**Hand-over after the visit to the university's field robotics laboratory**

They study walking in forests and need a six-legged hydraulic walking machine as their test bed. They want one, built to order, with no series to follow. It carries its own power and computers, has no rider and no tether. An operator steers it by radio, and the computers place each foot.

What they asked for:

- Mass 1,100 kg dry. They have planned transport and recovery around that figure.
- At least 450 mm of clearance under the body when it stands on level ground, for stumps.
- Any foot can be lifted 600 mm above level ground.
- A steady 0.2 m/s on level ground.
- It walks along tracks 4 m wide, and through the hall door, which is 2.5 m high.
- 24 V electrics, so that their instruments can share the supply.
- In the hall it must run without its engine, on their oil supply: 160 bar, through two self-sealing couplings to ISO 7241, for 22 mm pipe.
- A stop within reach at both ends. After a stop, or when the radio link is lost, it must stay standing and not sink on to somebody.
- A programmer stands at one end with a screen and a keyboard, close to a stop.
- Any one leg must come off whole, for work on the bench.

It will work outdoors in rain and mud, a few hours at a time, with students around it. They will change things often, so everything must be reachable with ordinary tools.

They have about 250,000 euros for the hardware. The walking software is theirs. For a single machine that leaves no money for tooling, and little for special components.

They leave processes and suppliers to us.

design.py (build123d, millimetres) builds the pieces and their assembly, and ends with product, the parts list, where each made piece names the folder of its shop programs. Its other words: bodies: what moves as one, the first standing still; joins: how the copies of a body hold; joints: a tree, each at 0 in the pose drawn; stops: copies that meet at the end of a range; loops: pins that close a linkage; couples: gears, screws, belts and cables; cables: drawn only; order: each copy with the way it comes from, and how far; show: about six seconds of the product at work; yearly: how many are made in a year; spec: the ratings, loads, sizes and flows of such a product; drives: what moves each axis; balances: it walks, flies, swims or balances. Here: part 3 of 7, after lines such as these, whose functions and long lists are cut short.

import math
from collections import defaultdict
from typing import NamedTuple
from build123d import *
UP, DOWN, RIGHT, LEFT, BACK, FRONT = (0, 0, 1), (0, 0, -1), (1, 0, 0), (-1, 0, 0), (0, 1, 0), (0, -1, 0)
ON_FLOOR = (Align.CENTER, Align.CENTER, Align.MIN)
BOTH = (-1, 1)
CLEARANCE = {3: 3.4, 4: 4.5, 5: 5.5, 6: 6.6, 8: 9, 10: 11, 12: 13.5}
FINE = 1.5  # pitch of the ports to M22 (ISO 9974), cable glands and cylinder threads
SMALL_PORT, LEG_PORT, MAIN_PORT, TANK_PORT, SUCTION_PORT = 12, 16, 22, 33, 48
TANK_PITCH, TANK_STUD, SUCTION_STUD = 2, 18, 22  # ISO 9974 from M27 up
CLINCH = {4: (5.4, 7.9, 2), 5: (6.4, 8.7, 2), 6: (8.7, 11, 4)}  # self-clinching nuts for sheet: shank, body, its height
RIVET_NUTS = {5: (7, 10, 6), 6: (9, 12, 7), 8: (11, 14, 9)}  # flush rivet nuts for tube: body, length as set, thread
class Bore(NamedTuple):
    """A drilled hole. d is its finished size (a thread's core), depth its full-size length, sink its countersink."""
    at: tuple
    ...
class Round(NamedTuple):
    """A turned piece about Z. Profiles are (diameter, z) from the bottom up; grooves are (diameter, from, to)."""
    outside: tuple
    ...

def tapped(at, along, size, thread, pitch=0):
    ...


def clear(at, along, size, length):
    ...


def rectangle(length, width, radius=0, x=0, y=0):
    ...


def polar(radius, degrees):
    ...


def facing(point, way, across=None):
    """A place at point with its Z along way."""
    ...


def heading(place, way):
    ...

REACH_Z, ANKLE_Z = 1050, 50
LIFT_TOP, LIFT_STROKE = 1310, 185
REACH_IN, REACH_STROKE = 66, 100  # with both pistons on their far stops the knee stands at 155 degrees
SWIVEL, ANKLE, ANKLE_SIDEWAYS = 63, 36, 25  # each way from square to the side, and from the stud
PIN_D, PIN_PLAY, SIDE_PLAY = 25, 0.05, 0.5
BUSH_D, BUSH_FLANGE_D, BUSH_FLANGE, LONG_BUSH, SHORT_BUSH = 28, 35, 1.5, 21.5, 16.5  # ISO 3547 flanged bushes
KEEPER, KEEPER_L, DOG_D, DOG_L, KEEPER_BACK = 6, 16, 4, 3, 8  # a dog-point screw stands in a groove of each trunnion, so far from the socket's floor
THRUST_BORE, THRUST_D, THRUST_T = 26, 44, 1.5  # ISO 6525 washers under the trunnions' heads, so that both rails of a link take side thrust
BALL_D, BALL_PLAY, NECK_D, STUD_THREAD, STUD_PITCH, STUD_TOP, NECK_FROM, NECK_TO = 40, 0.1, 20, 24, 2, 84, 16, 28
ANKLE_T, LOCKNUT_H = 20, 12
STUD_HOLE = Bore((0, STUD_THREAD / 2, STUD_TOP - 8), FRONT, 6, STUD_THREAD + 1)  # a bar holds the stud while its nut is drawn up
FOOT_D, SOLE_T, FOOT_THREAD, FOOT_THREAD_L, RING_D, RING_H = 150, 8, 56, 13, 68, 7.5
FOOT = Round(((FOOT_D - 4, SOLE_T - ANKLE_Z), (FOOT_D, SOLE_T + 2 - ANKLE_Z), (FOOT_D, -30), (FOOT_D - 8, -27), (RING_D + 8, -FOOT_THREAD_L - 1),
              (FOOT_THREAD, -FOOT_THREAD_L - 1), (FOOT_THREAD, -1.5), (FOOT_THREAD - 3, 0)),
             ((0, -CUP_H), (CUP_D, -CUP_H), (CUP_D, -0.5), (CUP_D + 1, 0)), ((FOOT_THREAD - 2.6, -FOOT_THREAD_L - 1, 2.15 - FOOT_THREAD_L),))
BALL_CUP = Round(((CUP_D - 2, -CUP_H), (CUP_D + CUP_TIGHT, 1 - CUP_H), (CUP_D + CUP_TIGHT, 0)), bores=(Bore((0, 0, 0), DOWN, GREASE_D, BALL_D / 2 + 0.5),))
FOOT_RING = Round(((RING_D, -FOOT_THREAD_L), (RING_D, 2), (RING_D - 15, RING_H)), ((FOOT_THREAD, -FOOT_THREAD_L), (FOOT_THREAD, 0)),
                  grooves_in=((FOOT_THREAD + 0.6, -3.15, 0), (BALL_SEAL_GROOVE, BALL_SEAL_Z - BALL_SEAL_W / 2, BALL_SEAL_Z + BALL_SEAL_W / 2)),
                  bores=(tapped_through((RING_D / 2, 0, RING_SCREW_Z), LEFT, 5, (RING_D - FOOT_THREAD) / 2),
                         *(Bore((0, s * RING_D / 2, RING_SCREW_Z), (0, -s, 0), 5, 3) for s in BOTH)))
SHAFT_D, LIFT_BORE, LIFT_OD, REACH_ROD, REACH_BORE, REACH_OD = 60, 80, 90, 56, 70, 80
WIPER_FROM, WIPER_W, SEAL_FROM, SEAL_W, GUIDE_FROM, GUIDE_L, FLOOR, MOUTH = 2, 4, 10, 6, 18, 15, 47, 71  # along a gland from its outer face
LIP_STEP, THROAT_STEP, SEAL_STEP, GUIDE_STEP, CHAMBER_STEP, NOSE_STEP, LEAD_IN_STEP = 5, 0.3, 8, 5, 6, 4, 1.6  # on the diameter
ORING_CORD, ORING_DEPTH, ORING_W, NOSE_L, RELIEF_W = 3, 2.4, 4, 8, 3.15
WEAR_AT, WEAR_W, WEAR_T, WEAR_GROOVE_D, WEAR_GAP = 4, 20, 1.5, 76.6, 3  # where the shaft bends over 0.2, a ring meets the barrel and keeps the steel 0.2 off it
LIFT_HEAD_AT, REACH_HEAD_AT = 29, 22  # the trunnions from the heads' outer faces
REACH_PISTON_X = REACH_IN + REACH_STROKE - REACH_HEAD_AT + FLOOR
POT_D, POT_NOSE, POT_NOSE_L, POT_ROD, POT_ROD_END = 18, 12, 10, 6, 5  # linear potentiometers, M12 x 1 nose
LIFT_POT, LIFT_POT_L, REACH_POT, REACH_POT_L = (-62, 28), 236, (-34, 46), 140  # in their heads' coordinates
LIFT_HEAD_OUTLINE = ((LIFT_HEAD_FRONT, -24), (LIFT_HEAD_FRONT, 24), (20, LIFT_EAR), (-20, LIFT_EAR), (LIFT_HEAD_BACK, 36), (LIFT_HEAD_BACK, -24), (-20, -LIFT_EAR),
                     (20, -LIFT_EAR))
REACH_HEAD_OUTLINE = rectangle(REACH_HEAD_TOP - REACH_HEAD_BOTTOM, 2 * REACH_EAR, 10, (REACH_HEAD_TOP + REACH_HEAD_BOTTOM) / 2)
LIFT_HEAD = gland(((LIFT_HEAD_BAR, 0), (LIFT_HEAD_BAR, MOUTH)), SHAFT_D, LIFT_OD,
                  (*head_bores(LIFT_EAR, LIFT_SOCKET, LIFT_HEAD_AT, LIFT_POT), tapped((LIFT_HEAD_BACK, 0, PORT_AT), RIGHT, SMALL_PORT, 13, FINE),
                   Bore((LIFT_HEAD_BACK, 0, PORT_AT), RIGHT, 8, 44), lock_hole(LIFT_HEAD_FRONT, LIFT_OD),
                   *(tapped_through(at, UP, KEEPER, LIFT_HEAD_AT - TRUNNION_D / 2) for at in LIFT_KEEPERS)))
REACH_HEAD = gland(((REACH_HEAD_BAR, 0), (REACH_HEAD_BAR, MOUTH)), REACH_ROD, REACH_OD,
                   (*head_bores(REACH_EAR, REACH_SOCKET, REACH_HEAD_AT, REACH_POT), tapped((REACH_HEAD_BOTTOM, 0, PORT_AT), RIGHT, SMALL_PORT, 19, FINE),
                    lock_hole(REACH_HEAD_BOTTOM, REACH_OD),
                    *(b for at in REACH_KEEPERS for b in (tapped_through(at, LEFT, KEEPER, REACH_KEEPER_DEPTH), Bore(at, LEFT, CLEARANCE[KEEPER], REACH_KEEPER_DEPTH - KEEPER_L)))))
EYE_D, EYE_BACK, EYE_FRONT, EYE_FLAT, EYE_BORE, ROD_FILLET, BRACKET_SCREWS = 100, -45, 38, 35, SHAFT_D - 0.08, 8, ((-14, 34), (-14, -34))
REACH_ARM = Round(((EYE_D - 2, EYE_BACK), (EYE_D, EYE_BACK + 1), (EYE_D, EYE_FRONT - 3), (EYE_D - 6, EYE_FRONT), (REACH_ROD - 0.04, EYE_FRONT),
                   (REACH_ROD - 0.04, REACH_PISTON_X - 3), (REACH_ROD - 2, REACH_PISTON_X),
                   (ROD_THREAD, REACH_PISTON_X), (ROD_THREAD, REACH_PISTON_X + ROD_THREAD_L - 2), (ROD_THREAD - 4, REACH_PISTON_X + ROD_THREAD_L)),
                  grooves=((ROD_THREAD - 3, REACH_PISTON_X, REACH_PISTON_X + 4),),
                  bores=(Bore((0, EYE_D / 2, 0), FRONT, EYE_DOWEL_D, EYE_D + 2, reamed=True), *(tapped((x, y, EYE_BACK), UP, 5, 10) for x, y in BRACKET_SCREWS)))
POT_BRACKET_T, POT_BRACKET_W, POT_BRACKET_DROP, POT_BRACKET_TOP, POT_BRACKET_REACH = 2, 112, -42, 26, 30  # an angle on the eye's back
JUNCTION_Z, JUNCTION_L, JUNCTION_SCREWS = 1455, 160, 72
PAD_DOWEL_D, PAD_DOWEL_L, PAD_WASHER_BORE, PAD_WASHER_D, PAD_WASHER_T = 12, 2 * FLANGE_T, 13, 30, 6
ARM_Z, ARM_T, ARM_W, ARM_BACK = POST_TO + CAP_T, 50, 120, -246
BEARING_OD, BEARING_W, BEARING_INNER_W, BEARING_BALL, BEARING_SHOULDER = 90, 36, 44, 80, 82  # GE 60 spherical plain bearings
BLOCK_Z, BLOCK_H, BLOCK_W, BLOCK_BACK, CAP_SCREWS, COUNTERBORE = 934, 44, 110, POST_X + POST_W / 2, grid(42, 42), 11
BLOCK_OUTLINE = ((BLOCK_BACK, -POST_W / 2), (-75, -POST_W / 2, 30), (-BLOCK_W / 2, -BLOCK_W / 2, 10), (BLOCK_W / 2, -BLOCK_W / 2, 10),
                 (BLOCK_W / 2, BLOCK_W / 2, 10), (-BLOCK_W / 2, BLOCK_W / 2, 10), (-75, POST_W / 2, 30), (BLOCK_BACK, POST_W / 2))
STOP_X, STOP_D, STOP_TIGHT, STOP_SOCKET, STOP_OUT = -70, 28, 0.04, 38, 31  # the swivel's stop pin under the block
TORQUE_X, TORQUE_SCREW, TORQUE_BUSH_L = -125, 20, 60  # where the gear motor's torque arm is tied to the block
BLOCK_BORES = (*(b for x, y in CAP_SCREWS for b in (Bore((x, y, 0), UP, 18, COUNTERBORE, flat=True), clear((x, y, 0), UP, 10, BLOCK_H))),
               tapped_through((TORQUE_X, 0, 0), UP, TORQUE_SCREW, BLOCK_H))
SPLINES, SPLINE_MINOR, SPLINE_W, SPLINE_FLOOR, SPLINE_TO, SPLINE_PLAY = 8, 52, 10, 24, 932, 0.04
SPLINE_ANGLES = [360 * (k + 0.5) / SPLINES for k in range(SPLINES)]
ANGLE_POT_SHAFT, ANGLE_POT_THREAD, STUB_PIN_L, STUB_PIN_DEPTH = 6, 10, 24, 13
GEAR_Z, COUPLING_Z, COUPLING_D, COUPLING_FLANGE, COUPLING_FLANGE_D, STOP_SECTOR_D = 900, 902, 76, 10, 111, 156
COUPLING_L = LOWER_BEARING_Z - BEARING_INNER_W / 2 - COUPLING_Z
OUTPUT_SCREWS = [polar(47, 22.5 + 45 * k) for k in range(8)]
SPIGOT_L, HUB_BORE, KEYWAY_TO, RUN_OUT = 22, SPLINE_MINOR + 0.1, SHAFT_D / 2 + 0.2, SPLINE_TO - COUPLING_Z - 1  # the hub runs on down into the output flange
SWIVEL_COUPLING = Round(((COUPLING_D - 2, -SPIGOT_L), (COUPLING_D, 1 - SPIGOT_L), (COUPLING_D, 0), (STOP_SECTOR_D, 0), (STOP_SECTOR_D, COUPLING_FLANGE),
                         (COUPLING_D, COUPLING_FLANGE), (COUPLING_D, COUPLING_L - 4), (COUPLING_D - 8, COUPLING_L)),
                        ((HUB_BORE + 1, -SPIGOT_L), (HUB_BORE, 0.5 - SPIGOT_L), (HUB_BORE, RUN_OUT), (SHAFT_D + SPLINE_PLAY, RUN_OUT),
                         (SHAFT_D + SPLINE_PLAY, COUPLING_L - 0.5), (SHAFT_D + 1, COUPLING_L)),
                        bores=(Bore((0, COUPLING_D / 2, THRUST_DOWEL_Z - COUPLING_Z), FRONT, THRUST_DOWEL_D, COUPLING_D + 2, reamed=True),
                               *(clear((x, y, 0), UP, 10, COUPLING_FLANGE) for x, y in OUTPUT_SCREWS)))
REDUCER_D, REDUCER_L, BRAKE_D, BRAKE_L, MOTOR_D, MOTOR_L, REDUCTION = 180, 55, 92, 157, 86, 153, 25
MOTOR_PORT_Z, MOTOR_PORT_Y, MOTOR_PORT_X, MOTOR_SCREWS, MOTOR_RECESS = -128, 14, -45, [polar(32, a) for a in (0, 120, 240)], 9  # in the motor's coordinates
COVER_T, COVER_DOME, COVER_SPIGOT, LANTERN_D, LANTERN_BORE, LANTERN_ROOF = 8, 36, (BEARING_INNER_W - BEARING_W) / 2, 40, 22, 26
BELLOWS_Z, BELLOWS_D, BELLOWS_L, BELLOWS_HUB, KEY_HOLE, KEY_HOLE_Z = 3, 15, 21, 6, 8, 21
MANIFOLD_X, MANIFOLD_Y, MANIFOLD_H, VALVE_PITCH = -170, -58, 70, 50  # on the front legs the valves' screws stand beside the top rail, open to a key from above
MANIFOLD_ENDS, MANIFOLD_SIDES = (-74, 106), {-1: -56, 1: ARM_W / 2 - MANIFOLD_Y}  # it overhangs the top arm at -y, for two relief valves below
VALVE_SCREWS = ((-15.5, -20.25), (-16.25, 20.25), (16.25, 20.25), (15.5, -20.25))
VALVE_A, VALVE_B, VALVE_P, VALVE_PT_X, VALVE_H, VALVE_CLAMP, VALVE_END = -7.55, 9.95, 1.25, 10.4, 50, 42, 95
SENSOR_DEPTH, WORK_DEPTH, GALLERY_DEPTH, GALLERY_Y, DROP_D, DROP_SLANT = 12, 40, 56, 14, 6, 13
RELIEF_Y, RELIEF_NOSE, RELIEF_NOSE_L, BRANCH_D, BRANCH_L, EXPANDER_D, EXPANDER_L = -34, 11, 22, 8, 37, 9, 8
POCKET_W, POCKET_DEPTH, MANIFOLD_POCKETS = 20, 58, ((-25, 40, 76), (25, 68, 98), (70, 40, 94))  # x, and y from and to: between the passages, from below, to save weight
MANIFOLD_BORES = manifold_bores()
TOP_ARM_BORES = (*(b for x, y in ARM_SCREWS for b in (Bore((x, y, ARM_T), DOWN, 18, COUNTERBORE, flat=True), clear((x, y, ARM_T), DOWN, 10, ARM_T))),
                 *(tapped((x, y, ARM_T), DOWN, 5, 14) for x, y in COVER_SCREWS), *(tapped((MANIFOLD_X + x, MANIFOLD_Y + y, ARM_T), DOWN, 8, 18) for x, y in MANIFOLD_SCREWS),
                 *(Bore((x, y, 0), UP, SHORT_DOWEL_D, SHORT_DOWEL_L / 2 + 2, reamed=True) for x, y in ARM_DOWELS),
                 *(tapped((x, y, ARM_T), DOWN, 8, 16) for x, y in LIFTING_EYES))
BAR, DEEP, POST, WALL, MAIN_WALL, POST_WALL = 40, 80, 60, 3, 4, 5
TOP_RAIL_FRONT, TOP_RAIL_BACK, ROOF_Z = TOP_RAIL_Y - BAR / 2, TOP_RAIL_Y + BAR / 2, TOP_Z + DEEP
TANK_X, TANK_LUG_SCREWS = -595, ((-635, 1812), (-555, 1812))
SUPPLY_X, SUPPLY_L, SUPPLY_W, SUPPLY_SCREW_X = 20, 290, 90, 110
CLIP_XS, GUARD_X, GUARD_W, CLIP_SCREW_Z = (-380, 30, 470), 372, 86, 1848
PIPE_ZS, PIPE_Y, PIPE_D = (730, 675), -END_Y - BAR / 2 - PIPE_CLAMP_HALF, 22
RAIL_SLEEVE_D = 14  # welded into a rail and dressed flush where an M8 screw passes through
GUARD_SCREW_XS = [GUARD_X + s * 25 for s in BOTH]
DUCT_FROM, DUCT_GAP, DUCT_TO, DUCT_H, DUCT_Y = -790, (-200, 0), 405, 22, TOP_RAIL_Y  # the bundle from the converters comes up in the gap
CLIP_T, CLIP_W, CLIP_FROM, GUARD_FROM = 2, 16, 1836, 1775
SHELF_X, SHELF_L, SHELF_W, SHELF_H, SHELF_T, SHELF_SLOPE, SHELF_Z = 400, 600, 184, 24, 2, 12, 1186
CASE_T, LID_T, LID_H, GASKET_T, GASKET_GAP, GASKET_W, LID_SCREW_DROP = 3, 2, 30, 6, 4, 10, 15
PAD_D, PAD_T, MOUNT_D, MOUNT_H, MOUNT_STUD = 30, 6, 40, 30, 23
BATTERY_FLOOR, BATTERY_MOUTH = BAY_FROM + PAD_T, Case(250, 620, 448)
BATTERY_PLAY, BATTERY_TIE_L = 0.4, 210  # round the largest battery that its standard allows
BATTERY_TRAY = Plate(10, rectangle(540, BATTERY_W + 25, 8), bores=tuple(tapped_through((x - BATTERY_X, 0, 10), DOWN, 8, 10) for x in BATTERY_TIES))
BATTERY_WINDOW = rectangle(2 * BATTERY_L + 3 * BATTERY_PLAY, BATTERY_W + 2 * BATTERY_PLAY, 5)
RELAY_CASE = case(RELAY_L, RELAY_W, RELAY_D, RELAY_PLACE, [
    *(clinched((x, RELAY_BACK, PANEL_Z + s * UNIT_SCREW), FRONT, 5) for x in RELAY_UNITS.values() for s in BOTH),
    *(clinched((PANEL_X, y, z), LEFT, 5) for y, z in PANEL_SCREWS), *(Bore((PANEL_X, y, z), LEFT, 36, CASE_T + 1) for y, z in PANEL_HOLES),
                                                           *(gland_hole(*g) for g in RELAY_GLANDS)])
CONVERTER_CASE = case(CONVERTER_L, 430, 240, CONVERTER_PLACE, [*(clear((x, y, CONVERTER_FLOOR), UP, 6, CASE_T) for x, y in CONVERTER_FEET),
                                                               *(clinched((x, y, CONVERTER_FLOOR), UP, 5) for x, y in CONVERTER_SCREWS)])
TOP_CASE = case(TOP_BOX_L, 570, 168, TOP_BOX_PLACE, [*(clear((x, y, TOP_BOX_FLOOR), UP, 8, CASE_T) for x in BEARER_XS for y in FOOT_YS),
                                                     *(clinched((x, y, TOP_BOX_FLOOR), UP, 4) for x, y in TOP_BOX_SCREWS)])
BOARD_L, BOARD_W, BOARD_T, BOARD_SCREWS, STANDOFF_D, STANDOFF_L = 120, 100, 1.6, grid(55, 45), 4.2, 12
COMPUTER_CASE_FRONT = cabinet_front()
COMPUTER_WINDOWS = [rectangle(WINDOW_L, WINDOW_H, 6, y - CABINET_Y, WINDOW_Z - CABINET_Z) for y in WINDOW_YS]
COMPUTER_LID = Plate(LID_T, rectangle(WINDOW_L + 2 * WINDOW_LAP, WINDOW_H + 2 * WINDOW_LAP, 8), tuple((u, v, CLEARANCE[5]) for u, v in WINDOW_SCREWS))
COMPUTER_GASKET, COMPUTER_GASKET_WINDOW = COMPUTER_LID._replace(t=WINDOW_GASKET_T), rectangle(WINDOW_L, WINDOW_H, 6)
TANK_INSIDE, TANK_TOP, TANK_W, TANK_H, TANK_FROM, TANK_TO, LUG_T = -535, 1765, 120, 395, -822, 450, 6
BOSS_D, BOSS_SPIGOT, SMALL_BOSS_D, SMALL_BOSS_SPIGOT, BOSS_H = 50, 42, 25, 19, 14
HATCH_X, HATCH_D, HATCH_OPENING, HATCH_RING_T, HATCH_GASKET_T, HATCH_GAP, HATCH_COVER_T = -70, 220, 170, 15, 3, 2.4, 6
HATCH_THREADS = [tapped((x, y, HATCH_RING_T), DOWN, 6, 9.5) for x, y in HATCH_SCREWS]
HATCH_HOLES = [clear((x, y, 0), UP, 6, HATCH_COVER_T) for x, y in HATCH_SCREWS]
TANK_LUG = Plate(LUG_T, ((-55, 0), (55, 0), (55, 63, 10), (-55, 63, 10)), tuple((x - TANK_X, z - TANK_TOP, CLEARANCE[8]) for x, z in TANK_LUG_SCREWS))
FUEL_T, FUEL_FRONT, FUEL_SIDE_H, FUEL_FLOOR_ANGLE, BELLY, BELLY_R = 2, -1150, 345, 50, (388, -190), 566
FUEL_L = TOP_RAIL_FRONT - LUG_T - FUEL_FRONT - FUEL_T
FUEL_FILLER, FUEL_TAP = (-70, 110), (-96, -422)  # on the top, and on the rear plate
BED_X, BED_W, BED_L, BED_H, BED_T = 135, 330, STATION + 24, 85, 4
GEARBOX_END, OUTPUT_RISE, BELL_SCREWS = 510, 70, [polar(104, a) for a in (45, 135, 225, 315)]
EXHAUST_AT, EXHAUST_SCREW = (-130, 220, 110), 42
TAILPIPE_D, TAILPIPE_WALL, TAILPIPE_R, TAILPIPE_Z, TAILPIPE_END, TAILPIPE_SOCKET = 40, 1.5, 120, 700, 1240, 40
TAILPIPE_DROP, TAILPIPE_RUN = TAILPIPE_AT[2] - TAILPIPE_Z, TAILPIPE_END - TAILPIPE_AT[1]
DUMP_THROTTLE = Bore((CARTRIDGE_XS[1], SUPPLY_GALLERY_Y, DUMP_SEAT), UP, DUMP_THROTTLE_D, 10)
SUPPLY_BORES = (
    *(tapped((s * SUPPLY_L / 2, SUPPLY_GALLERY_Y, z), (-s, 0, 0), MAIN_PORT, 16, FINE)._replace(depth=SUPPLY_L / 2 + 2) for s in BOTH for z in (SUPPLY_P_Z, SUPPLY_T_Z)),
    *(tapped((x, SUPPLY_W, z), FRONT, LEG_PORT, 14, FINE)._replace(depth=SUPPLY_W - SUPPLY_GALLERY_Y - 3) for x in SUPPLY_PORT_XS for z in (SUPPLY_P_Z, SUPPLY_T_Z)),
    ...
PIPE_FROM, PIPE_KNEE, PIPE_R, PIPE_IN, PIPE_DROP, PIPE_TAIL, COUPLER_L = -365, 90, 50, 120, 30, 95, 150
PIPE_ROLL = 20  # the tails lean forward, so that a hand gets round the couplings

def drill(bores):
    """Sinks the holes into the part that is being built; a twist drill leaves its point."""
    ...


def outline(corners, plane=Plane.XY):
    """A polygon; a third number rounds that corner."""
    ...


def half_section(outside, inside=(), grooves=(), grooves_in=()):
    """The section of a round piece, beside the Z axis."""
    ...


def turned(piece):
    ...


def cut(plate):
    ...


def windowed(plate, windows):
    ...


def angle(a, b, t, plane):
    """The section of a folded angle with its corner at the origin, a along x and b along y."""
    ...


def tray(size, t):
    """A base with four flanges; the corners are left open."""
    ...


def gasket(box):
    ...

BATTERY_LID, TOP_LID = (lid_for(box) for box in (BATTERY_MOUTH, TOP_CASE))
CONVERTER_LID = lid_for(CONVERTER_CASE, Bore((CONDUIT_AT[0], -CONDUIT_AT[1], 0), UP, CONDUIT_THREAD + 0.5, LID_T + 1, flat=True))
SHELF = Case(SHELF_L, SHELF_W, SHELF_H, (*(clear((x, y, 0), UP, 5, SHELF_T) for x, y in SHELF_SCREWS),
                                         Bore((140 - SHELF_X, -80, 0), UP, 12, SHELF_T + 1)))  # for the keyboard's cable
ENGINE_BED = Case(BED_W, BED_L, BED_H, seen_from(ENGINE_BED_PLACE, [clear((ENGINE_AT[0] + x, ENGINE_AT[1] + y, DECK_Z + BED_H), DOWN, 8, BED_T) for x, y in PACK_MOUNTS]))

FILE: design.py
def make_converter_lid():
    return tray(CONVERTER_LID, LID_T)


def make_top_lid():
    return tray(TOP_LID, LID_T)


def make_computer_lid():
    return cut(COMPUTER_LID)


def make_battery_gasket():
    return gasket(BATTERY_MOUTH)


def make_relay_gasket():
    return gasket(RELAY_CASE)


def make_converter_gasket():
    return gasket(CONVERTER_CASE)


def make_top_gasket():
    return gasket(TOP_CASE)


def make_computer_gasket():
    return windowed(COMPUTER_GASKET, [COMPUTER_GASKET_WINDOW])


def make_shelf():
    return tray(SHELF, SHELF_T)


def make_engine_bed():
    return tray(ENGINE_BED, BED_T)


# ---------------------------------------------------------------- pieces with a shape of their own

def make_battery_tray():
    return windowed(BATTERY_TRAY, [BATTERY_WINDOW])


def make_computer_case_front():
    return windowed(COMPUTER_CASE_FRONT, COMPUTER_WINDOWS)

def hatch_disc(t, opening=0):
    with BuildPart() as part:
        Cylinder(HATCH_D / 2, t, align=ON_FLOOR)
        if opening:
            Hole(opening / 2)
    return part.part


def make_hatch_ring():
    with BuildPart() as part:
        add(hatch_disc(HATCH_RING_T, HATCH_OPENING))
        drill(HATCH_THREADS)
    return part.part


def make_hatch_gasket():
    with BuildPart() as part:
        add(hatch_disc(HATCH_GASKET_T, HATCH_OPENING))
        drill(HATCH_HOLES)
    return part.part


def make_hatch_cover():
    with BuildPart() as part:
        add(hatch_disc(HATCH_COVER_T))
        drill(HATCH_HOLES)
    return part.part


def make_rail_sleeve():
    with BuildPart() as part:
        Cylinder(RAIL_SLEEVE_D / 2, BAR, align=ON_FLOOR)
        Hole(CLEARANCE[8] / 2)
    return part.part


def make_ball_stud():
    with BuildPart() as part:
        revolve(half_section(((STUD_THREAD, 0), (STUD_THREAD, STUD_TOP - 2), (STUD_THREAD - 4, STUD_TOP)), grooves=((NECK_D, NECK_FROM, NECK_TO),)), Axis.Z)
        Sphere(BALL_D / 2, arc_size1=-90, arc_size2=math.degrees(math.asin(2 * NECK_FROM / BALL_D)), align=None)
        drill([STUD_HOLE])
    return part.part


def socket(piece):
    with BuildPart() as part:
        revolve(half_section(*piece[:4]), Axis.Z)
        Sphere((BALL_D + BALL_PLAY) / 2, mode=Mode.SUBTRACT)
        drill(piece.bores)
    return part.part


def make_foot():
    return turned(FOOT)


def make_ball_cup():
    return socket(BALL_CUP)


def make_foot_ring():
    return socket(FOOT_RING)


def make_sole():
    with BuildPart() as part:
        Cylinder(FOOT_D / 2 - 2, SOLE_T, align=ON_FLOOR)
    return part.part


def head(piece, corners):
    with BuildPart() as part:
        extrude(outline(corners), MOUTH, dir=UP)
        revolve(half_section(*piece[:4]), Axis.Z, mode=Mode.INTERSECT)
        drill(piece.bores)
    return part.part


def make_lift_head():
    return head(LIFT_HEAD, LIFT_HEAD_OUTLINE)


def make_reach_head():
    return head(REACH_HEAD, REACH_HEAD_OUTLINE)


def make_reach_arm():
    with BuildPart() as part:
        revolve(half_section(*REACH_ARM[:4]), Axis.Z)
        fillet(part.edges().filter_by(GeomType.CIRCLE).sort_by_distance((0, 0, EYE_FRONT))[0], ROD_FILLET)
        Box(2 * EYE_FLAT, 2 * EYE_D, 4 * REACH_PISTON_X, mode=Mode.INTERSECT)
        Cylinder(EYE_BORE / 2, EYE_D, rotation=(0, 90, 0), mode=Mode.SUBTRACT)
        drill(REACH_ARM.bores)
    return part.part


def stop_sector():
    """The coupling's flange: its wide sector ends in two seats for the stop pin, which meet the pin at either end of the swivel."""
    seat_r = -STOP_X - COUPLING_FLANGE_D / 2
    seat_at = 180 - SWIVEL + math.degrees((STOP_D / 2 - seat_r) / STOP_X)
    with BuildSketch() as sketch:
        Circle(STOP_SECTOR_D / 2)
        Polygon((0, 0), polar(STOP_SECTOR_D, seat_at), (-2 * STOP_SECTOR_D, 0), polar(STOP_SECTOR_D, -seat_at), align=None, mode=Mode.SUBTRACT)
        with Locations(*(polar(-STOP_X, s * seat_at) for s in BOTH)):
            Circle(seat_r, mode=Mode.SUBTRACT)
        Circle(COUPLING_FLANGE_D / 2)
    return sketch.sketch


def make_swivel_coupling():
    with BuildPart() as part:
        extrude(stop_sector(), COUPLING_L, both=True)
        revolve(half_section(*SWIVEL_COUPLING[:4]), Axis.Z, mode=Mode.INTERSECT)
        with BuildSketch() as keyways:
            with PolarLocations(KEYWAY_TO, SPLINES, SPLINE_ANGLES[0]):
                Rectangle(SPLINE_W, SPLINE_W + SPLINE_PLAY, align=(Align.MAX, Align.CENTER))
        extrude(keyways.sketch, COUPLING_L, both=True, mode=Mode.SUBTRACT)
        drill(SWIVEL_COUPLING.bores)
    return part.part


POT_BRACKET_BORES = (*(clear((0, y, z), LEFT, 5, POT_BRACKET_T) for z, y in (*BRACKET_SCREWS, (REACH_POT[0], -REACH_POT[1]))),
                     clear((LIFT_POT[0] - EYE_BACK, LIFT_POT[1], POT_BRACKET_TOP), DOWN, 5, POT_BRACKET_T))


def make_pot_bracket():
    with BuildPart() as part:
        corner = Plane(origin=(0, 0, POT_BRACKET_TOP), x_dir=LEFT, z_dir=FRONT)
        extrude(angle(POT_BRACKET_REACH, POT_BRACKET_TOP - POT_BRACKET_DROP, POT_BRACKET_T, corner), POT_BRACKET_W / 2, both=True)
        drill(POT_BRACKET_BORES)
    return part.part


def make_bearing_block():
    with BuildPart() as part:
        extrude(outline(BLOCK_OUTLINE), BLOCK_H, dir=UP)
        revolve(half_section(((BEARING_SHOULDER, 0), (BEARING_SHOULDER, BLOCK_H - BEARING_W), (BEARING_OD, BLOCK_H - BEARING_W),
                              (BEARING_OD, BLOCK_H - 0.5), (BEARING_OD + 1, BLOCK_H))), Axis.Z, mode=Mode.SUBTRACT)
        drill([*BLOCK_BORES, Bore((STOP_X, 0, 0), UP, STOP_D, STOP_SOCKET, flat=True)])
    return part.part


TOP_ARM_OUTLINE = ((ARM_BACK, -ARM_W / 2, 6), (ARM_W / 2, -ARM_W / 2, ARM_W / 2 - 2), (ARM_W / 2, ARM_W / 2, ARM_W / 2 - 2), (ARM_BACK, ARM_W / 2, 6))
TOP_SEAT_Z = ARM_T - COVER_SPIGOT - BEARING_W


def make_top_arm():
    with BuildPart() as part:
        extrude(outline(TOP_ARM_OUTLINE), ARM_T, dir=UP)
        revolve(half_section(((BEARING_SHOULDER, 0), (BEARING_SHOULDER, TOP_SEAT_Z), (BEARING_OD, TOP_SEAT_Z), (BEARING_OD, ARM_T - 0.5), (BEARING_OD + 1, ARM_T))),
                Axis.Z, mode=Mode.SUBTRACT)
        drill(TOP_ARM_BORES)
    return part.part


def make_manifold():
    with BuildPart() as part:
        block(MANIFOLD_ENDS, tuple(MANIFOLD_SIDES.values()), (-MANIFOLD_H, 0))
        with BuildSketch(Plane.XY.offset(-MANIFOLD_H)) as pockets:
            for x, start, end in MANIFOLD_POCKETS:
                with Locations((x, (start + end) / 2)):
                    SlotCenterToCenter(end - start, POCKET_W, rotation=90)
        extrude(pockets.sketch, POCKET_DEPTH, mode=Mode.SUBTRACT)
        drill(MANIFOLD_BORES)
    return part.part


def make_supply_block():
    with BuildPart() as part:
        Box(SUPPLY_L, SUPPLY_W, DEEP, align=(Align.CENTER, Align.MIN, Align.MIN))
        drill((*SUPPLY_BORES, DUMP_THROTTLE))
    return part.part


CLIP_TOP, CLIP_REACH = ROOF_Z + DUCT_H + 2 * CLIP_T, CLIP_T + BAR


def clip_bores(xs):
    return tuple(clear((x, 0, CLIP_SCREW_Z - CLIP_TOP), BACK, 5, CLIP_T) for x in xs)


def clip(width, down_to, xs):
    """An angle over the cable duct, from its upper front corner."""
    with BuildPart() as part:
        extrude(angle(CLIP_REACH, CLIP_TOP - down_to, CLIP_T, Plane(origin=(0, 0, 0), x_dir=BACK, z_dir=LEFT)), width / 2, both=True)
        drill(clip_bores(xs))
    return part.part


def make_duct_clip():
    return clip(CLIP_W, CLIP_FROM, [0])


def make_loom_guard():
    return clip(GUARD_W, GUARD_FROM, [x - GUARD_X for x in GUARD_SCREW_XS])


def make_mount_pad():
    with BuildPart() as part:
        Cylinder(PAD_D / 2, PAD_T, align=ON_FLOOR)
        Hole(CLEARANCE[6] / 2)
    return part.part


BELLY_OVERLAP = 0.25  # degrees by which the belly runs past top and floor, for the fillet weld


def belly_point(radius, degrees):
    x, y = polar(radius, degrees)
    return BELLY[0] + x, BELLY[1] + y


def belly_crossing(point, way):
    """Where a line from inside the tank meets the belly's inner face, and the angle about BELLY there."""
    offset_x, offset_y = point[0] - BELLY[0], point[1] - BELLY[1]
    along = offset_x * way[0] + offset_y * way[1]
    run = -along + math.sqrt(along ** 2 - offset_x ** 2 - offset_y ** 2 + (BELLY_R - FUEL_T) ** 2)
    return run, math.degrees(math.atan2(offset_y + run * way[1], offset_x + run * way[0])) % 360


FLOOR_WAY = polar(-1, FUEL_FLOOR_ANGLE)
(FUEL_TOP_W, BELLY_FROM), (_, BELLY_TO) = belly_crossing((0, 0), (-1, 0)), belly_crossing((0, -FUEL_SIDE_H), FLOOR_WAY)
FUEL_KNEE = FUEL_T * math.tan(math.radians((90 - FUEL_FLOOR_ANGLE) / 2))
FUEL_FLOOR_IN = polar(FUEL_T, FUEL_FLOOR_ANGLE + 90)
FUEL_FLOOR_L = belly_crossing((FUEL_FLOOR_IN[0], FUEL_FLOOR_IN[1] - FUEL_SIDE_H), FLOOR_WAY)[0]
FUEL_KEEL = (FLOOR_WAY[0] * FUEL_FLOOR_L, FLOOR_WAY[1] * FUEL_FLOOR_L - FUEL_SIDE_H)
FUEL_FILLER_BORE = Bore((FUEL_FILLER[0], 0, FUEL_FILLER[1]), FRONT, BOSS_SPIGOT, FUEL_T + 1, flat=True)


def make_fuel_tank_shell():
    with BuildPart() as part:
        keel_in = (FUEL_KEEL[0] + FUEL_FLOOR_IN[0], FUEL_KEEL[1] + FUEL_FLOOR_IN[1])
        section = outline(((-FUEL_TOP_W, 0), (0, 0, 11 * FUEL_T), (0, -FUEL_SIDE_H, 11 * FUEL_T), FUEL_KEEL, keel_in,
                           (-FUEL_T, FUEL_KNEE - FUEL_SIDE_H, 10 * FUEL_T), (-FUEL_T, -FUEL_T, 10 * FUEL_T), (-FUEL_TOP_W, -FUEL_T)))
        extrude(section, FUEL_L, dir=UP)
        drill([FUEL_FILLER_BORE])
    return part.part


def make_fuel_tank_belly():
    with BuildPart() as part:
        with BuildSketch():
            with BuildLine():
                inner, outer = (CenterArc(BELLY, r, BELLY_FROM - BELLY_OVERLAP, BELLY_TO - BELLY_FROM + 2 * BELLY_OVERLAP) for r in (BELLY_R - FUEL_T, BELLY_R))
                Line(inner @ 0, outer @ 0)
                Line(inner @ 1, outer @ 1)
            make_face()
        extrude(amount=FUEL_L, dir=UP)
    return part.part


def fuel_end(margin=3):
    """The outline of the fuel tank's end plates, with a land for the weld."""
    with BuildSketch() as sketch:
        with BuildLine():
            top, keel = belly_point(BELLY_R + margin, BELLY_FROM - 2 * BELLY_OVERLAP), belly_point(BELLY_R + margin, BELLY_TO + 4 * BELLY_OVERLAP)
            ThreePointArc(top, belly_point(BELLY_R + margin, 180), keel)
            FilletPolyline(keel, (margin, -FUEL_SIDE_H - 2 * margin), (margin, top[1]), top, radius=12 * FUEL_T)
        make_face()
    return sketch.sketch


def make_fuel_tank_front():
    with BuildPart() as part:
        extrude(fuel_end(), FUEL_T, dir=UP)
    return part.part


FUEL_TAP_BORE = Bore((*FUEL_TAP, 0), UP, SMALL_BOSS_SPIGOT, LUG_T + 1)


def make_fuel_tank_back():
    with BuildPart() as part:
        extrude(fuel_end(), LUG_T, dir=UP)
        extrude(outline([(x + TANK_X - TANK_INSIDE, y - 20 * (y == 0), *r) for x, y, *r in TANK_LUG.corners]), LUG_T, dir=UP)
        with Locations(*((x - TANK_INSIDE, z - TANK_TOP, LUG_T) for x, z in TANK_LUG_SCREWS)):
            Hole(CLEARANCE[8] / 2)
        drill([FUEL_TAP_BORE])
    return part.part


PIPE_WALL, PIPE_RUN = 2, PIPE_KNEE - PIPE_FROM
PIPE_TAIL_WAY = heading(Rot(-PIPE_ROLL, 0, 0) * Rot(0, PIPE_DROP, 0), RIGHT)
PIPE_END = tuple(Vector(PIPE_RUN, 0, 0) + Vector(PIPE_TAIL_WAY) * PIPE_TAIL)


def make_service_pipe():
    with BuildPart() as part:
        with BuildLine() as path:
            FilletPolyline((0, PIPE_IN, 0), (0, 0, 0), (PIPE_RUN, 0, 0), PIPE_END, radius=PIPE_R)
        with BuildSketch(Plane(origin=(0, PIPE_IN, 0), z_dir=FRONT)):
            Circle(PIPE_D / 2)
            Circle(PIPE_D / 2 - PIPE_WALL, mode=Mode.SUBTRACT)
        sweep(path=path.wire())
    return part.part


def make_tailpipe():
    with BuildPart() as part:
        with BuildLine() as path:
            FilletPolyline((0, 0, 0), (0, 0, -TAILPIPE_DROP), (0, TAILPIPE_RUN, -TAILPIPE_DROP), radius=TAILPIPE_R)
        with BuildSketch():
            Circle(TAILPIPE_D / 2)
            Circle(TAILPIPE_D / 2 - TAILPIPE_WALL, mode=Mode.SUBTRACT)
        sweep(path=path.wire())
    return part.part


def make_leg_board():
    with BuildPart() as part:
        with BuildSketch():
            Rectangle(BOARD_L, BOARD_W)
            with Locations(*BOARD_SCREWS):
                Circle(1.6, mode=Mode.SUBTRACT)
        extrude(amount=BOARD_T)
    return part.part


# ================================================================ bought pieces, to their outside sizes

CAP_HEADS = {4: (7, 3), 5: (8.5, 4), 6: (10, 5), 8: (13, 6), 10: (16, 8), 12: (18, 10), 20: (30, 17)}  # ISO 4762: head, key
BUTTON_HEADS = {5: (9.5, 2.75, 3), 6: (10.5, 3.3, 4), 8: (14, 4.4, 5)}  # ISO 7380: head, its height, key
LOCKNUTS = {5: (8, 4.7, 6.2), 8: (13, 6.8, 9.2), 20: (30, 18, 24)}  # ISO 7040: flats, hexagon, height


def hexagon(flats, z0, z1, mode=Mode.ADD):
    with BuildSketch(Plane.XY.offset(z0)) as sketch:
        RegularPolygon(flats / 2, 6, major_radius=False)
    extrude(sketch.sketch, z1 - z0, mode=mode)


def rod(d, start, way, length, mode=Mode.ADD):
    with Locations(facing(start, way)):
        Cylinder(d / 2, length, align=ON_FLOOR, mode=mode)


def block(x, y, z, radius=0, mode=Mode.ADD):
    """A box between the pairs of coordinates, with rounded upright edges."""
    extrude(outline(rectangle(x[1] - x[0], y[1] - y[0], radius, sum(x) / 2, sum(y) / 2), Plane.XY.offset(z[0])), z[1] - z[0], dir=UP, mode=mode)


def make_cap_screw(d, length):
    head_d, key = CAP_HEADS[d]
    with BuildPart() as part:
        revolve(half_section(((d, -length), (d, 0), (head_d, 0), (head_d, d))), Axis.Z)
        hexagon(key, 0.45 * d, d, Mode.SUBTRACT)
    return part.part


def make_button_screw(d, length):
    head_d, high, key = BUTTON_HEADS[d]
    with BuildPart() as part:
        revolve(half_section(((d, -length), (d, 0), (head_d, 0), (head_d, 0.3 * high), (0.55 * head_d, high))), Axis.Z)
        hexagon(key, 0.4 * high, high, Mode.SUBTRACT)
    return part.part


def make_board_screw():
    with BuildPart() as part:
        revolve(half_section(((3, -6), (3, 0), (5.6, 0), (5.6, 1.1), (3.2, 2.4))), Axis.Z)
        for turn in (0, 90):
            with Locations(Pos(0, 0, 2.4) * Rot(0, 0, turn)):
                Box(2.8, 0.7, 2.6, mode=Mode.SUBTRACT)
    return part.part


def make_locknut(d):
    flats, hex_h, high = LOCKNUTS[d]
    with BuildPart() as part:
        hexagon(flats, 0, hex_h)
        revolve(half_section(((0.94 * flats, hex_h), (0.8 * flats, high))), Axis.Z)
        Hole(d / 2)
    return part.part


def make_stud_nut():
    with BuildPart() as part:
        hexagon(36, 0, LOCKNUT_H)
        Hole(STUD_THREAD / 2)
    return part.part


def make_dowel(d, length):
    """A coiled spring dowel."""
    return turned(Round(((d - 1, 0), (d + 0.09, 1.5), (d + 0.09, length - 1.5), (d - 1, length)), ((d / 2, 0), (d / 2, length))))


def make_set_screw(d, length, dog=0):
    tip = ((DOG_D, -length), (DOG_D, dog - length)) if dog else ()
    with BuildPart() as part:
        revolve(half_section((*tip, (d - 1.2, dog - length), (d, dog + 0.6 - length), (d, 0))), Axis.Z)
        hexagon(d / 2, -0.4 * d, 0, Mode.SUBTRACT)
    return part.part


def make_lifting_eye():
    """Its ring stands along X."""
    with BuildPart() as part:
        revolve(half_section(((8, -13), (8, 0), (20, 0), (20, 6))), Axis.Z)
        with Locations(facing((0, 0, 18), BACK)):
            Torus(14, 4)
    return part.part


def make_stub_pin():
    return turned(Round(((ANGLE_POT_SHAFT - 1.2, 0), (ANGLE_POT_SHAFT, 0.6), (ANGLE_POT_SHAFT, STUB_PIN_L - 0.6), (ANGLE_POT_SHAFT - 1.2, STUB_PIN_L))))


def make_bellows_coupling():
    """Two clamp hubs and the folds between them."""
    folds = range(BELLOWS_HUB, BELLOWS_L - BELLOWS_HUB, 2)
    return turned(Round(((BELLOWS_D, 0), (BELLOWS_D, BELLOWS_L)), ((ANGLE_POT_SHAFT, 0), (ANGLE_POT_SHAFT, BELLOWS_L)), tuple((11, z, z + 1) for z in folds),
                        ((9, BELLOWS_HUB, BELLOWS_L - BELLOWS_HUB),)))


def make_battery_tie():
    return turned(Round(((6.8, -BATTERY_TIE_L), (8, 0.6 - BATTERY_TIE_L), (8, 0))))


def make_rivet_nut(d):
    body, length, thread = RIVET_NUTS[d]
    return turned(Round(((body, -length), (body, 0)), ((d, -length), (d, thread - length), (d + 0.6, thread - length), (d + 0.6, 0))))


def make_clinch_nut(d):
    shank, body, high = CLINCH[d]
    return turned(Round(((shank, -0.9), (shank, 0), (body, 0), (body, high)), ((d, -0.9), (d, high))))


def make_standoff():
    return turned(Round(((STANDOFF_D, 0), (STANDOFF_D, STANDOFF_L)), ((3, 0), (3, STANDOFF_L))))


def make_link_bush(length):
    """The flange's outer face is at z = 0."""
    return turned(Round(((BUSH_D, -length), (BUSH_D, -BUSH_FLANGE), (BUSH_FLANGE_D, -BUSH_FLANGE), (BUSH_FLANGE_D, 0)), ((PIN_D, -length), (PIN_D, 0))))


def ring(outer, inner, length):
    return turned(Round(((outer, 0), (outer, length)), ((inner, 0), (inner, length))))


def make_thrust_washer():
    return ring(THRUST_D, THRUST_BORE, THRUST_T)


def make_pad_washer():
    return ring(PAD_WASHER_D, PAD_WASHER_BORE, PAD_WASHER_T)


def make_wear_ring():
    """A strip that is cut to length and laid round the piston, with a gap for the oil."""
    with BuildPart() as part:
        outer = WEAR_GROOVE_D + 2 * WEAR_T
        revolve(half_section(((outer, 0), (outer, WEAR_W)), ((WEAR_GROOVE_D, 0), (WEAR_GROOVE_D, WEAR_W))), Axis.Z)
        block((0, LIFT_BORE), (-WEAR_GAP / 2, WEAR_GAP / 2), (0, WEAR_W), mode=Mode.SUBTRACT)
    return part.part


def make_guide_bush(rod_d):
    return ring(rod_d + GUIDE_STEP, rod_d + 0.06, GUIDE_L)


def make_wiper(rod_d):
    """Its heel lies in a closed groove, and its lip looks out of the gland."""
    end = WIPER_FROM + WIPER_W
    return turned(Round(((rod_d + 2, 0), (rod_d + LIP_STEP - 0.4, WIPER_FROM), (rod_d + SEAL_STEP, WIPER_FROM), (rod_d + SEAL_STEP, end)),
                        ((rod_d - 1.2, 0), (rod_d - 1.2, 1), (rod_d + 3, end - 1), (rod_d + 3, end))))


def lip_seal(inner, outer):
    """A U-ring whose lips are drawn as they spring out, a little into rod and groove."""
    a, b, w = inner / 2, outer / 2, SEAL_W - 0.4
    with BuildPart() as part:
        revolve(outline(((a + 0.2, 0.2), (b - 0.2, 0.2), (b + 0.25, w), (b - 0.9, w + 0.2), ((a + b) / 2, 3), (a + 0.9, w + 0.2), (a - 0.25, w)), Plane.XZ), Axis.Z)
    return part.part


def make_rod_seal(rod_d):
    return lip_seal(rod_d, rod_d + SEAL_STEP)


def make_piston_seal(bore):
    a, b = (bore - SEAL_STEP) / 2, bore / 2
    with BuildPart() as part:
        revolve(outline(((a - 0.4, 4), (a - 0.4, 2), (a + 0.6, 0.5), (b - 0.6, 0.5), (b + 0.4, 2), (b + 0.4, 4), (b - 0.6, 5.5), (a + 0.6, 5.5)), Plane.XZ), Axis.Z)
    return part.part


def make_o_ring(bore, cord=ORING_CORD):
    with BuildPart() as part:
        Torus((bore + cord) / 2, cord / 2)
    return part.part


def make_bearing_inner_ring():
    with BuildPart() as part:
        Sphere(BEARING_BALL / 2 - 0.05)
        Cylinder(BEARING_BALL, BEARING_INNER_W, mode=Mode.INTERSECT)
        Hole(SHAFT_D / 2)
    return part.part


def make_bearing_outer_ring():
    with BuildPart() as part:
        Cylinder(BEARING_OD / 2, BEARING_W)
        Sphere(BEARING_BALL / 2, mode=Mode.SUBTRACT)
    return part.part


# The swivel's gear motor: output stage (6.25:1) from z = 0 down, under it input stage (4:1) and brake, then the motor; the last two have their origin at their joint.
CARRIER_Z, CARRIER_D, SUN_D, OUTPUT_D, OUTPUT_RISE_Z = -40, 130, 16, 110, COUPLING_Z - GEAR_Z
TORQUE_EYE_D, TORQUE_BUSH_D, TORQUE_BUSH_Z = 62, 50, BLOCK_Z - TORQUE_BUSH_L
BRAKE_PORT = tapped((-BRAKE_D / 2 - 4, 0, 45), RIGHT, SMALL_PORT, 13, FINE)
BRAKE_THREADS = (BRAKE_PORT, *(tapped((x, y, 0), UP, 8, 20) for x, y in MOTOR_SCREWS))
OUTPUT_THREADS = tuple(tapped((x, y, OUTPUT_RISE_Z), DOWN, 10, 18) for x, y in OUTPUT_SCREWS)


def make_swivel_reducer():
    eye_z, eye_h = TORQUE_BUSH_Z - GEAR_Z + 3, TORQUE_BUSH_L - 10
    with BuildPart() as part:
        revolve(half_section(((BRAKE_D, -REDUCER_L), (REDUCER_D - 16, -REDUCER_L), (REDUCER_D, 8 - REDUCER_L), (REDUCER_D, -3), (REDUCER_D - 6, 0))), Axis.Z)
        extrude(outline(((TORQUE_X, -22), (-70, -34), (-70, 34), (TORQUE_X, 22)), Plane.XY.offset(eye_z)), -eye_z - 3, dir=UP)  # torque arm
        rod(TORQUE_EYE_D, (TORQUE_X, 0, eye_z), UP, eye_h)
        rod(TORQUE_BUSH_D, (TORQUE_X, 0, eye_z), UP, eye_h, Mode.SUBTRACT)
        revolve(half_section(((SUN_D + 0.1, -REDUCER_L), (SUN_D + 0.1, CARRIER_Z - 0.2), (CARRIER_D + 0.1, CARRIER_Z - 0.2), (CARRIER_D + 0.1, -19.8),
                              (OUTPUT_D + 0.1, -19.8), (OUTPUT_D + 0.1, 0))), Axis.Z, mode=Mode.SUBTRACT)
    return part.part


def make_reducer_output():
    """Planet carrier and output flange, with a centring recess for the coupling."""
    floor, recess = OUTPUT_RISE_Z - SPIGOT_L - 1, COUPLING_D + 0.05
    with BuildPart() as part:
        revolve(half_section(((CARRIER_D, CARRIER_Z), (CARRIER_D, -20), (OUTPUT_D, -20), (OUTPUT_D, OUTPUT_RISE_Z)),
                             ((0, floor), (recess, floor), (recess, OUTPUT_RISE_Z - 1), (recess + 2, OUTPUT_RISE_Z))), Axis.Z)
        drill(OUTPUT_THREADS)
    return part.part


def make_swivel_brake():
    with BuildPart() as part:
        revolve(half_section(((BRAKE_D - 4, 0), (BRAKE_D, 2), (BRAKE_D, BRAKE_L)), ((SUN_D + 0.1, 0), (SUN_D + 0.1, BRAKE_L)), ((BRAKE_D - 4, 80, 84),)), Axis.Z)
        rod(22, BRAKE_PORT.at, RIGHT, 10)
        drill(BRAKE_THREADS)
    return part.part


def make_torque_bush():
    return turned(Round(((36, 0), (36, 3), (TORQUE_BUSH_D, 3), (TORQUE_BUSH_D, TORQUE_BUSH_L - 7), (36, TORQUE_BUSH_L - 7), (36, TORQUE_BUSH_L)),
                        ((TORQUE_SCREW + 0.2, 0), (TORQUE_SCREW + 0.2, TORQUE_BUSH_L))))


MOTOR_PORTS = tuple(tapped((MOTOR_PORT_X, s * MOTOR_PORT_Y, MOTOR_PORT_Z), RIGHT, SMALL_PORT, 13, FINE) for s in BOTH)

def make_swivel_motor():
    with BuildPart() as part:
        revolve(half_section(((MOTOR_D - 8, -MOTOR_L), (MOTOR_D - 2, 3 - MOTOR_L), (MOTOR_D - 2, -86), (MOTOR_D, -86), (MOTOR_D, 0)),
                             ((0, -70.2), (50.1, -70.2), (50.1, -39.8), (SUN_D + 0.1, -39.8), (SUN_D + 0.1, 0)), grooves=((MOTOR_D - 6, -89, -84),)), Axis.Z)
        block((MOTOR_PORT_X, -20), (-27, 27), (MOTOR_PORT_Z - 15, MOTOR_PORT_Z + 15), 2)
        drill([*MOTOR_PORTS, *(b for x, y in MOTOR_SCREWS
                               for b in (Bore((x, y, -MOTOR_L), UP, 13.5, MOTOR_RECESS, flat=True), Bore((x, y, -MOTOR_L), UP, 8.4, MOTOR_L)))])
    return part.part


def make_motor_rotor():
    return turned(Round(((50, -70), (50, -40), (SUN_D, -40), (SUN_D, BRAKE_L + REDUCER_L + CARRIER_Z - 0.5))))


ANGLE_POT_D, ANGLE_POT_H = 36, 34


def make_angle_pot():
    with BuildPart() as part:
        revolve(half_section(((ANGLE_POT_THREAD, -10), (ANGLE_POT_THREAD, 0), (ANGLE_POT_D, 0), (ANGLE_POT_D, ANGLE_POT_H - 2), (ANGLE_POT_D - 4, ANGLE_POT_H)),
                             ((ANGLE_POT_SHAFT + 0.05, -10), (ANGLE_POT_SHAFT + 0.05, 3.9), (20.2, 3.9), (20.2, 10.1), (0, 10.1))), Axis.Z)
        rod(10, (0, 10, 22), BACK, 20)
    return part.part


def make_angle_pot_shaft():
    end = BELLOWS_Z + BELLOWS_L - BELLOWS_HUB - 2 - COVER_DOME
    return turned(Round(((ANGLE_POT_SHAFT - 1, end), (ANGLE_POT_SHAFT, end + 1), (ANGLE_POT_SHAFT, 4), (20, 4), (20, 10))))


def make_stroke_pot(length):
    with BuildPart() as part:
        revolve(half_section(((POT_NOSE, -POT_NOSE_L), (POT_NOSE, 0), (POT_D, 0), (POT_D, length - 1), (POT_D - 2, length)),
                             ((POT_ROD + 0.1, -POT_NOSE_L), (POT_ROD + 0.1, length - 4), (0, length - 4))), Axis.Z)
    return part.part


LIFT_POT_ROD_L = LIFT_TOP - LIFT_HEAD_AT + MOUTH + 20 - REACH_Z - POT_BRACKET_TOP
REACH_POT_ROD_L = REACH_IN + REACH_STROKE - REACH_HEAD_AT + MOUTH + 20 - EYE_BACK


def make_stroke_pot_rod(length):
    return turned(Round(((POT_ROD_END, -10), (POT_ROD_END, 0), (8, 0), (8, 5), (POT_ROD, 5), (POT_ROD, length))))


def make_valve():
    """The solenoids lie along Y, each with its plug at the outer end."""
    with BuildPart() as part:
        block((-23, 23), (-34, 34), (0, VALVE_H), 2)
        for s in BOTH:
            rod(42, (0, s * 34, 26), (0, s, 0), 50)
            rod(24, (0, s * 84, 26), (0, s, 0), VALVE_END - 84)
        for x, y in VALVE_SCREWS:
            drill([Bore((x, y, VALVE_H), DOWN, 9.5, VALVE_H - VALVE_CLAMP, flat=True), clear((x, y, VALVE_H), DOWN, 5, VALVE_H)])
        drill([Bore((x, y, 0), UP, DROP_D, 8) for x, y in ((0, VALVE_A), (0, VALVE_B), (-VALVE_PT_X, VALVE_P), (VALVE_PT_X, VALVE_P))])
    return part.part


BANJOS = {SMALL_PORT: (18, 19, 17, 15, 42, 6), LEG_PORT: (23, 22, 22, 20, 50, 9)}  # eye, its height, hexagon, ferrule, reach, bore


def make_banjo(thread):
    """Banjo bolt and eye, with the hose's ferrule along +x."""
    eye, high, flats, ferrule, reach, bore = BANJOS[thread]
    with BuildPart() as part:
        revolve(half_section(((thread, -10), (thread, 0), (eye, 0), (eye, high))), Axis.Z)
        hexagon(flats, high, high + 6)
        rod(bore + 3, (0, 0, high / 2), RIGHT, reach - 20)
        rod(ferrule, (reach - 24, 0, high / 2), RIGHT, 24)
        rod(bore, (0, 0, -10), UP, 10 + high - 3, Mode.SUBTRACT)
        rod(bore - 1, (0, 0, high / 2), RIGHT, reach, Mode.SUBTRACT)
    return part.part


HOSE_ENDS = {LEG_PORT: (22, 20, 44, 9), MAIN_PORT: (27, 27, 52, 14), TANK_PORT: (41, 27, 70, 14), SUCTION_PORT: (55, 58, 85, 38)}  # hexagon, ferrule, height, bore
STUDS = {LEG_PORT: 11, MAIN_PORT: 11, TANK_PORT: TANK_STUD, SUCTION_PORT: SUCTION_STUD}


def hose_tail(thread):
    flats, ferrule, high, bore = HOSE_ENDS[thread]
    return ((thread, -STUDS[thread]), (thread, 0), (flats - 1, 0), (flats - 1, 10), (bore + 4, 10), (bore + 4, 15), (ferrule, 15), (ferrule, high))


def make_hose_end(thread):
    with BuildPart() as part:
        revolve(half_section(hose_tail(thread)), Axis.Z)
        hexagon(HOSE_ENDS[thread][0], 1, 10)
        Hole(HOSE_ENDS[thread][3] / 2)
    return part.part


COCK_L = 160


def make_suction_cock():
    """A ball cock, drawn open, with its hose tail."""
    *tail, (ferrule, high) = hose_tail(SUCTION_PORT)
    with BuildPart() as part:
        revolve(half_section((*tail[:4], (72, 22), (72, 66), *((d, z + COCK_L - high) for d, z in tail[3:]), (ferrule, COCK_L))), Axis.Z)
        hexagon(HOSE_ENDS[SUCTION_PORT][0], 1, 10)
        rod(16, (0, 0, 44), RIGHT, 52)
        block((48, 52), (-10, 10), (34, COCK_L))
        Hole(HOSE_ENDS[SUCTION_PORT][3] / 2)
    return part.part


UNION_L = 72


def make_pipe_union():
    """Its nut and cutting ring grip the pipe, which ends at z = 0."""
    _, ferrule, _, bore = HOSE_ENDS[MAIN_PORT]
    with BuildPart() as part:
        revolve(half_section(((28, -18), (28, 20), (bore + 4, 20), (bore + 4, 28), (ferrule, 28), (ferrule, UNION_L))), Axis.Z)
        for z in (-18, 4):
            hexagon(32, z, z + 16)
        rod(PIPE_D, (0, 0, -18), UP, 18, Mode.SUBTRACT)
        Hole(bore / 2)
    return part.part


CHECK_VALVE_L = 100


def make_check_valve():
    *tail, (ferrule, high) = hose_tail(MAIN_PORT)
    with BuildPart() as part:
        revolve(half_section((*tail[:3], *((d, z + CHECK_VALVE_L - high) for d, z in tail[3:]), (ferrule, CHECK_VALVE_L))), Axis.Z)
        hexagon(HOSE_ENDS[MAIN_PORT][0], 1, 10 + CHECK_VALVE_L - high)
        Hole(HOSE_ENDS[MAIN_PORT][3] / 2)
    return part.part


COIL_D, COIL_L, LOCK_OUT, LOCK_TOP, LOCK_COIL_X, LOCK_DROP = 38, 52, 17, 32, 36, 78  # every poppet valve has the same coil


def lock_body(end):
    """A block along +x, with the banjo bolt that holds it on a port."""
    revolve(half_section(((SMALL_PORT, -10), (SMALL_PORT, 0), (18, 0), (18, 4))), Axis.Z)
    block((-12, end), (-15, 15), (4, LOCK_TOP), 2)
    hexagon(17, LOCK_TOP, LOCK_TOP + 6)
    rod(6, (0, 0, -10), UP, 13 + LOCK_OUT, Mode.SUBTRACT)


def make_lock_valve():
    """Its hose leaves along +x, and its coil stands out along Z."""
    with BuildPart() as part:
        lock_body(LOCK_DROP - 22)
        rod(COIL_D, (LOCK_COIL_X, 0, LOCK_TOP), UP, COIL_L)
        rod(15, (LOCK_DROP, 0, LOCK_OUT), LEFT, 22)
        rod(5, (0, 0, LOCK_OUT), RIGHT, LOCK_DROP, Mode.SUBTRACT)
    return part.part


HALL_COIL_Z = 36


def make_hall_valve():
    """As long as a check valve, with its coil standing out along Y."""
    with BuildPart() as part:
        add(make_check_valve())
        rod(COIL_D, (0, 10, HALL_COIL_Z), BACK, COIL_L)
    return part.part


LIFT_LOCK_END, LIFT_LOCK_DROP, LIFT_LOCK_HOSE_Y, LIFT_LOCK_COIL_Z = 34, 56, -28, 22


def make_lift_lock_valve():
    """Its coil and its hose lie side by side along +x, down the barrel."""
    with BuildPart() as part:
        lock_body(LIFT_LOCK_END)
        block((14, LIFT_LOCK_END), (LIFT_LOCK_HOSE_Y - 9, 16), (4, 38), 2)
        rod(COIL_D, (LIFT_LOCK_END, 0, LIFT_LOCK_COIL_Z), RIGHT, COIL_L)
        rod(15, (LIFT_LOCK_DROP, LIFT_LOCK_HOSE_Y, LOCK_OUT), LEFT, LIFT_LOCK_DROP - LIFT_LOCK_END)
        rod(5, (0, 0, LOCK_OUT), RIGHT, 24, Mode.SUBTRACT)
        rod(7, (24, 4, LOCK_OUT), FRONT, 8 - LIFT_LOCK_HOSE_Y, Mode.SUBTRACT)
        rod(5, (24, LIFT_LOCK_HOSE_Y, LOCK_OUT), RIGHT, LIFT_LOCK_DROP, Mode.SUBTRACT)
    return part.part


def make_port_relief():
    with BuildPart() as part:
        revolve(half_section(((RELIEF_NOSE - 0.04, -RELIEF_NOSE_L), (RELIEF_NOSE - 0.04, -9), (LEG_PORT, -9), (LEG_PORT, 0), (18, 0), (18, 26), (12, 26), (12, 36))), Axis.Z)
        hexagon(19, 1, 10)
    return part.part


def make_plug(thread, stud, head, high, key):
    with BuildPart() as part:
        revolve(half_section(((thread, -stud), (thread, 0), (head, 0), (head, high))), Axis.Z)
        hexagon(key, high - 0.8 * key, high, Mode.SUBTRACT)
    return part.part


def make_expander(d, length):
    return turned(Round(((d, -length), (d, 0))))


SENSOR_L = 62


def make_pressure_sensor():
    with BuildPart() as part:
        revolve(half_section(((SMALL_PORT, -10), (SMALL_PORT, 0), (17, 0), (17, 44), (12, 46), (12, SENSOR_L))), Axis.Z)
        hexagon(17, 1, 9)
    return part.part


JUNCTION_PLUGS, JUNCTION_T, JUNCTION_PLUG_END = [(s * 14, 20 * (2.5 - k)) for k in range(6) for s in BOTH], 18, 48


def make_distributor():
    """Its length lies along Y; the loom enters at -y."""
    with BuildPart() as part:
        block((-27, 27), (-JUNCTION_L / 2, JUNCTION_L / 2), (0, 6), 5)
        block((-27, 27), (-63, 63), (6, JUNCTION_T), 3)
        for x, y in JUNCTION_PLUGS[:-1]:
            rod(14, (x, y, JUNCTION_T), UP, JUNCTION_PLUG_END - JUNCTION_T)
        rod(19, (*JUNCTION_PLUGS[-1], JUNCTION_T), UP, JUNCTION_PLUG_END - JUNCTION_T)
        drill([clear((0, s * JUNCTION_SCREWS, 6), DOWN, 4, 6) for s in BOTH])
    return part.part


# ---------------------------------------------------------------- power pack

ENGINE_EARTH = (25, 0, -40)
ENGINE_THREADS = (tapped(ENGINE_EARTH, BACK, 6, 14), *(tapped((x, GEARBOX_END, OUTPUT_RISE + z), FRONT, 8, 14) for x, z in BELL_SCREWS),
                  *(tapped((EXHAUST_AT[0], EXHAUST_AT[1] + s * EXHAUST_SCREW, EXHAUST_AT[2]), RIGHT, 8, 14) for s in BOTH))
ENGINE_CYLINDERS, FUEL_INLET, ENGINE_PLUG = (150, 290), (105, 110, 85), (-30, -15, -30)
IGNITION_PLUG, STARTER_PLUG = (-10, -15, 20), (80, 58, -18)
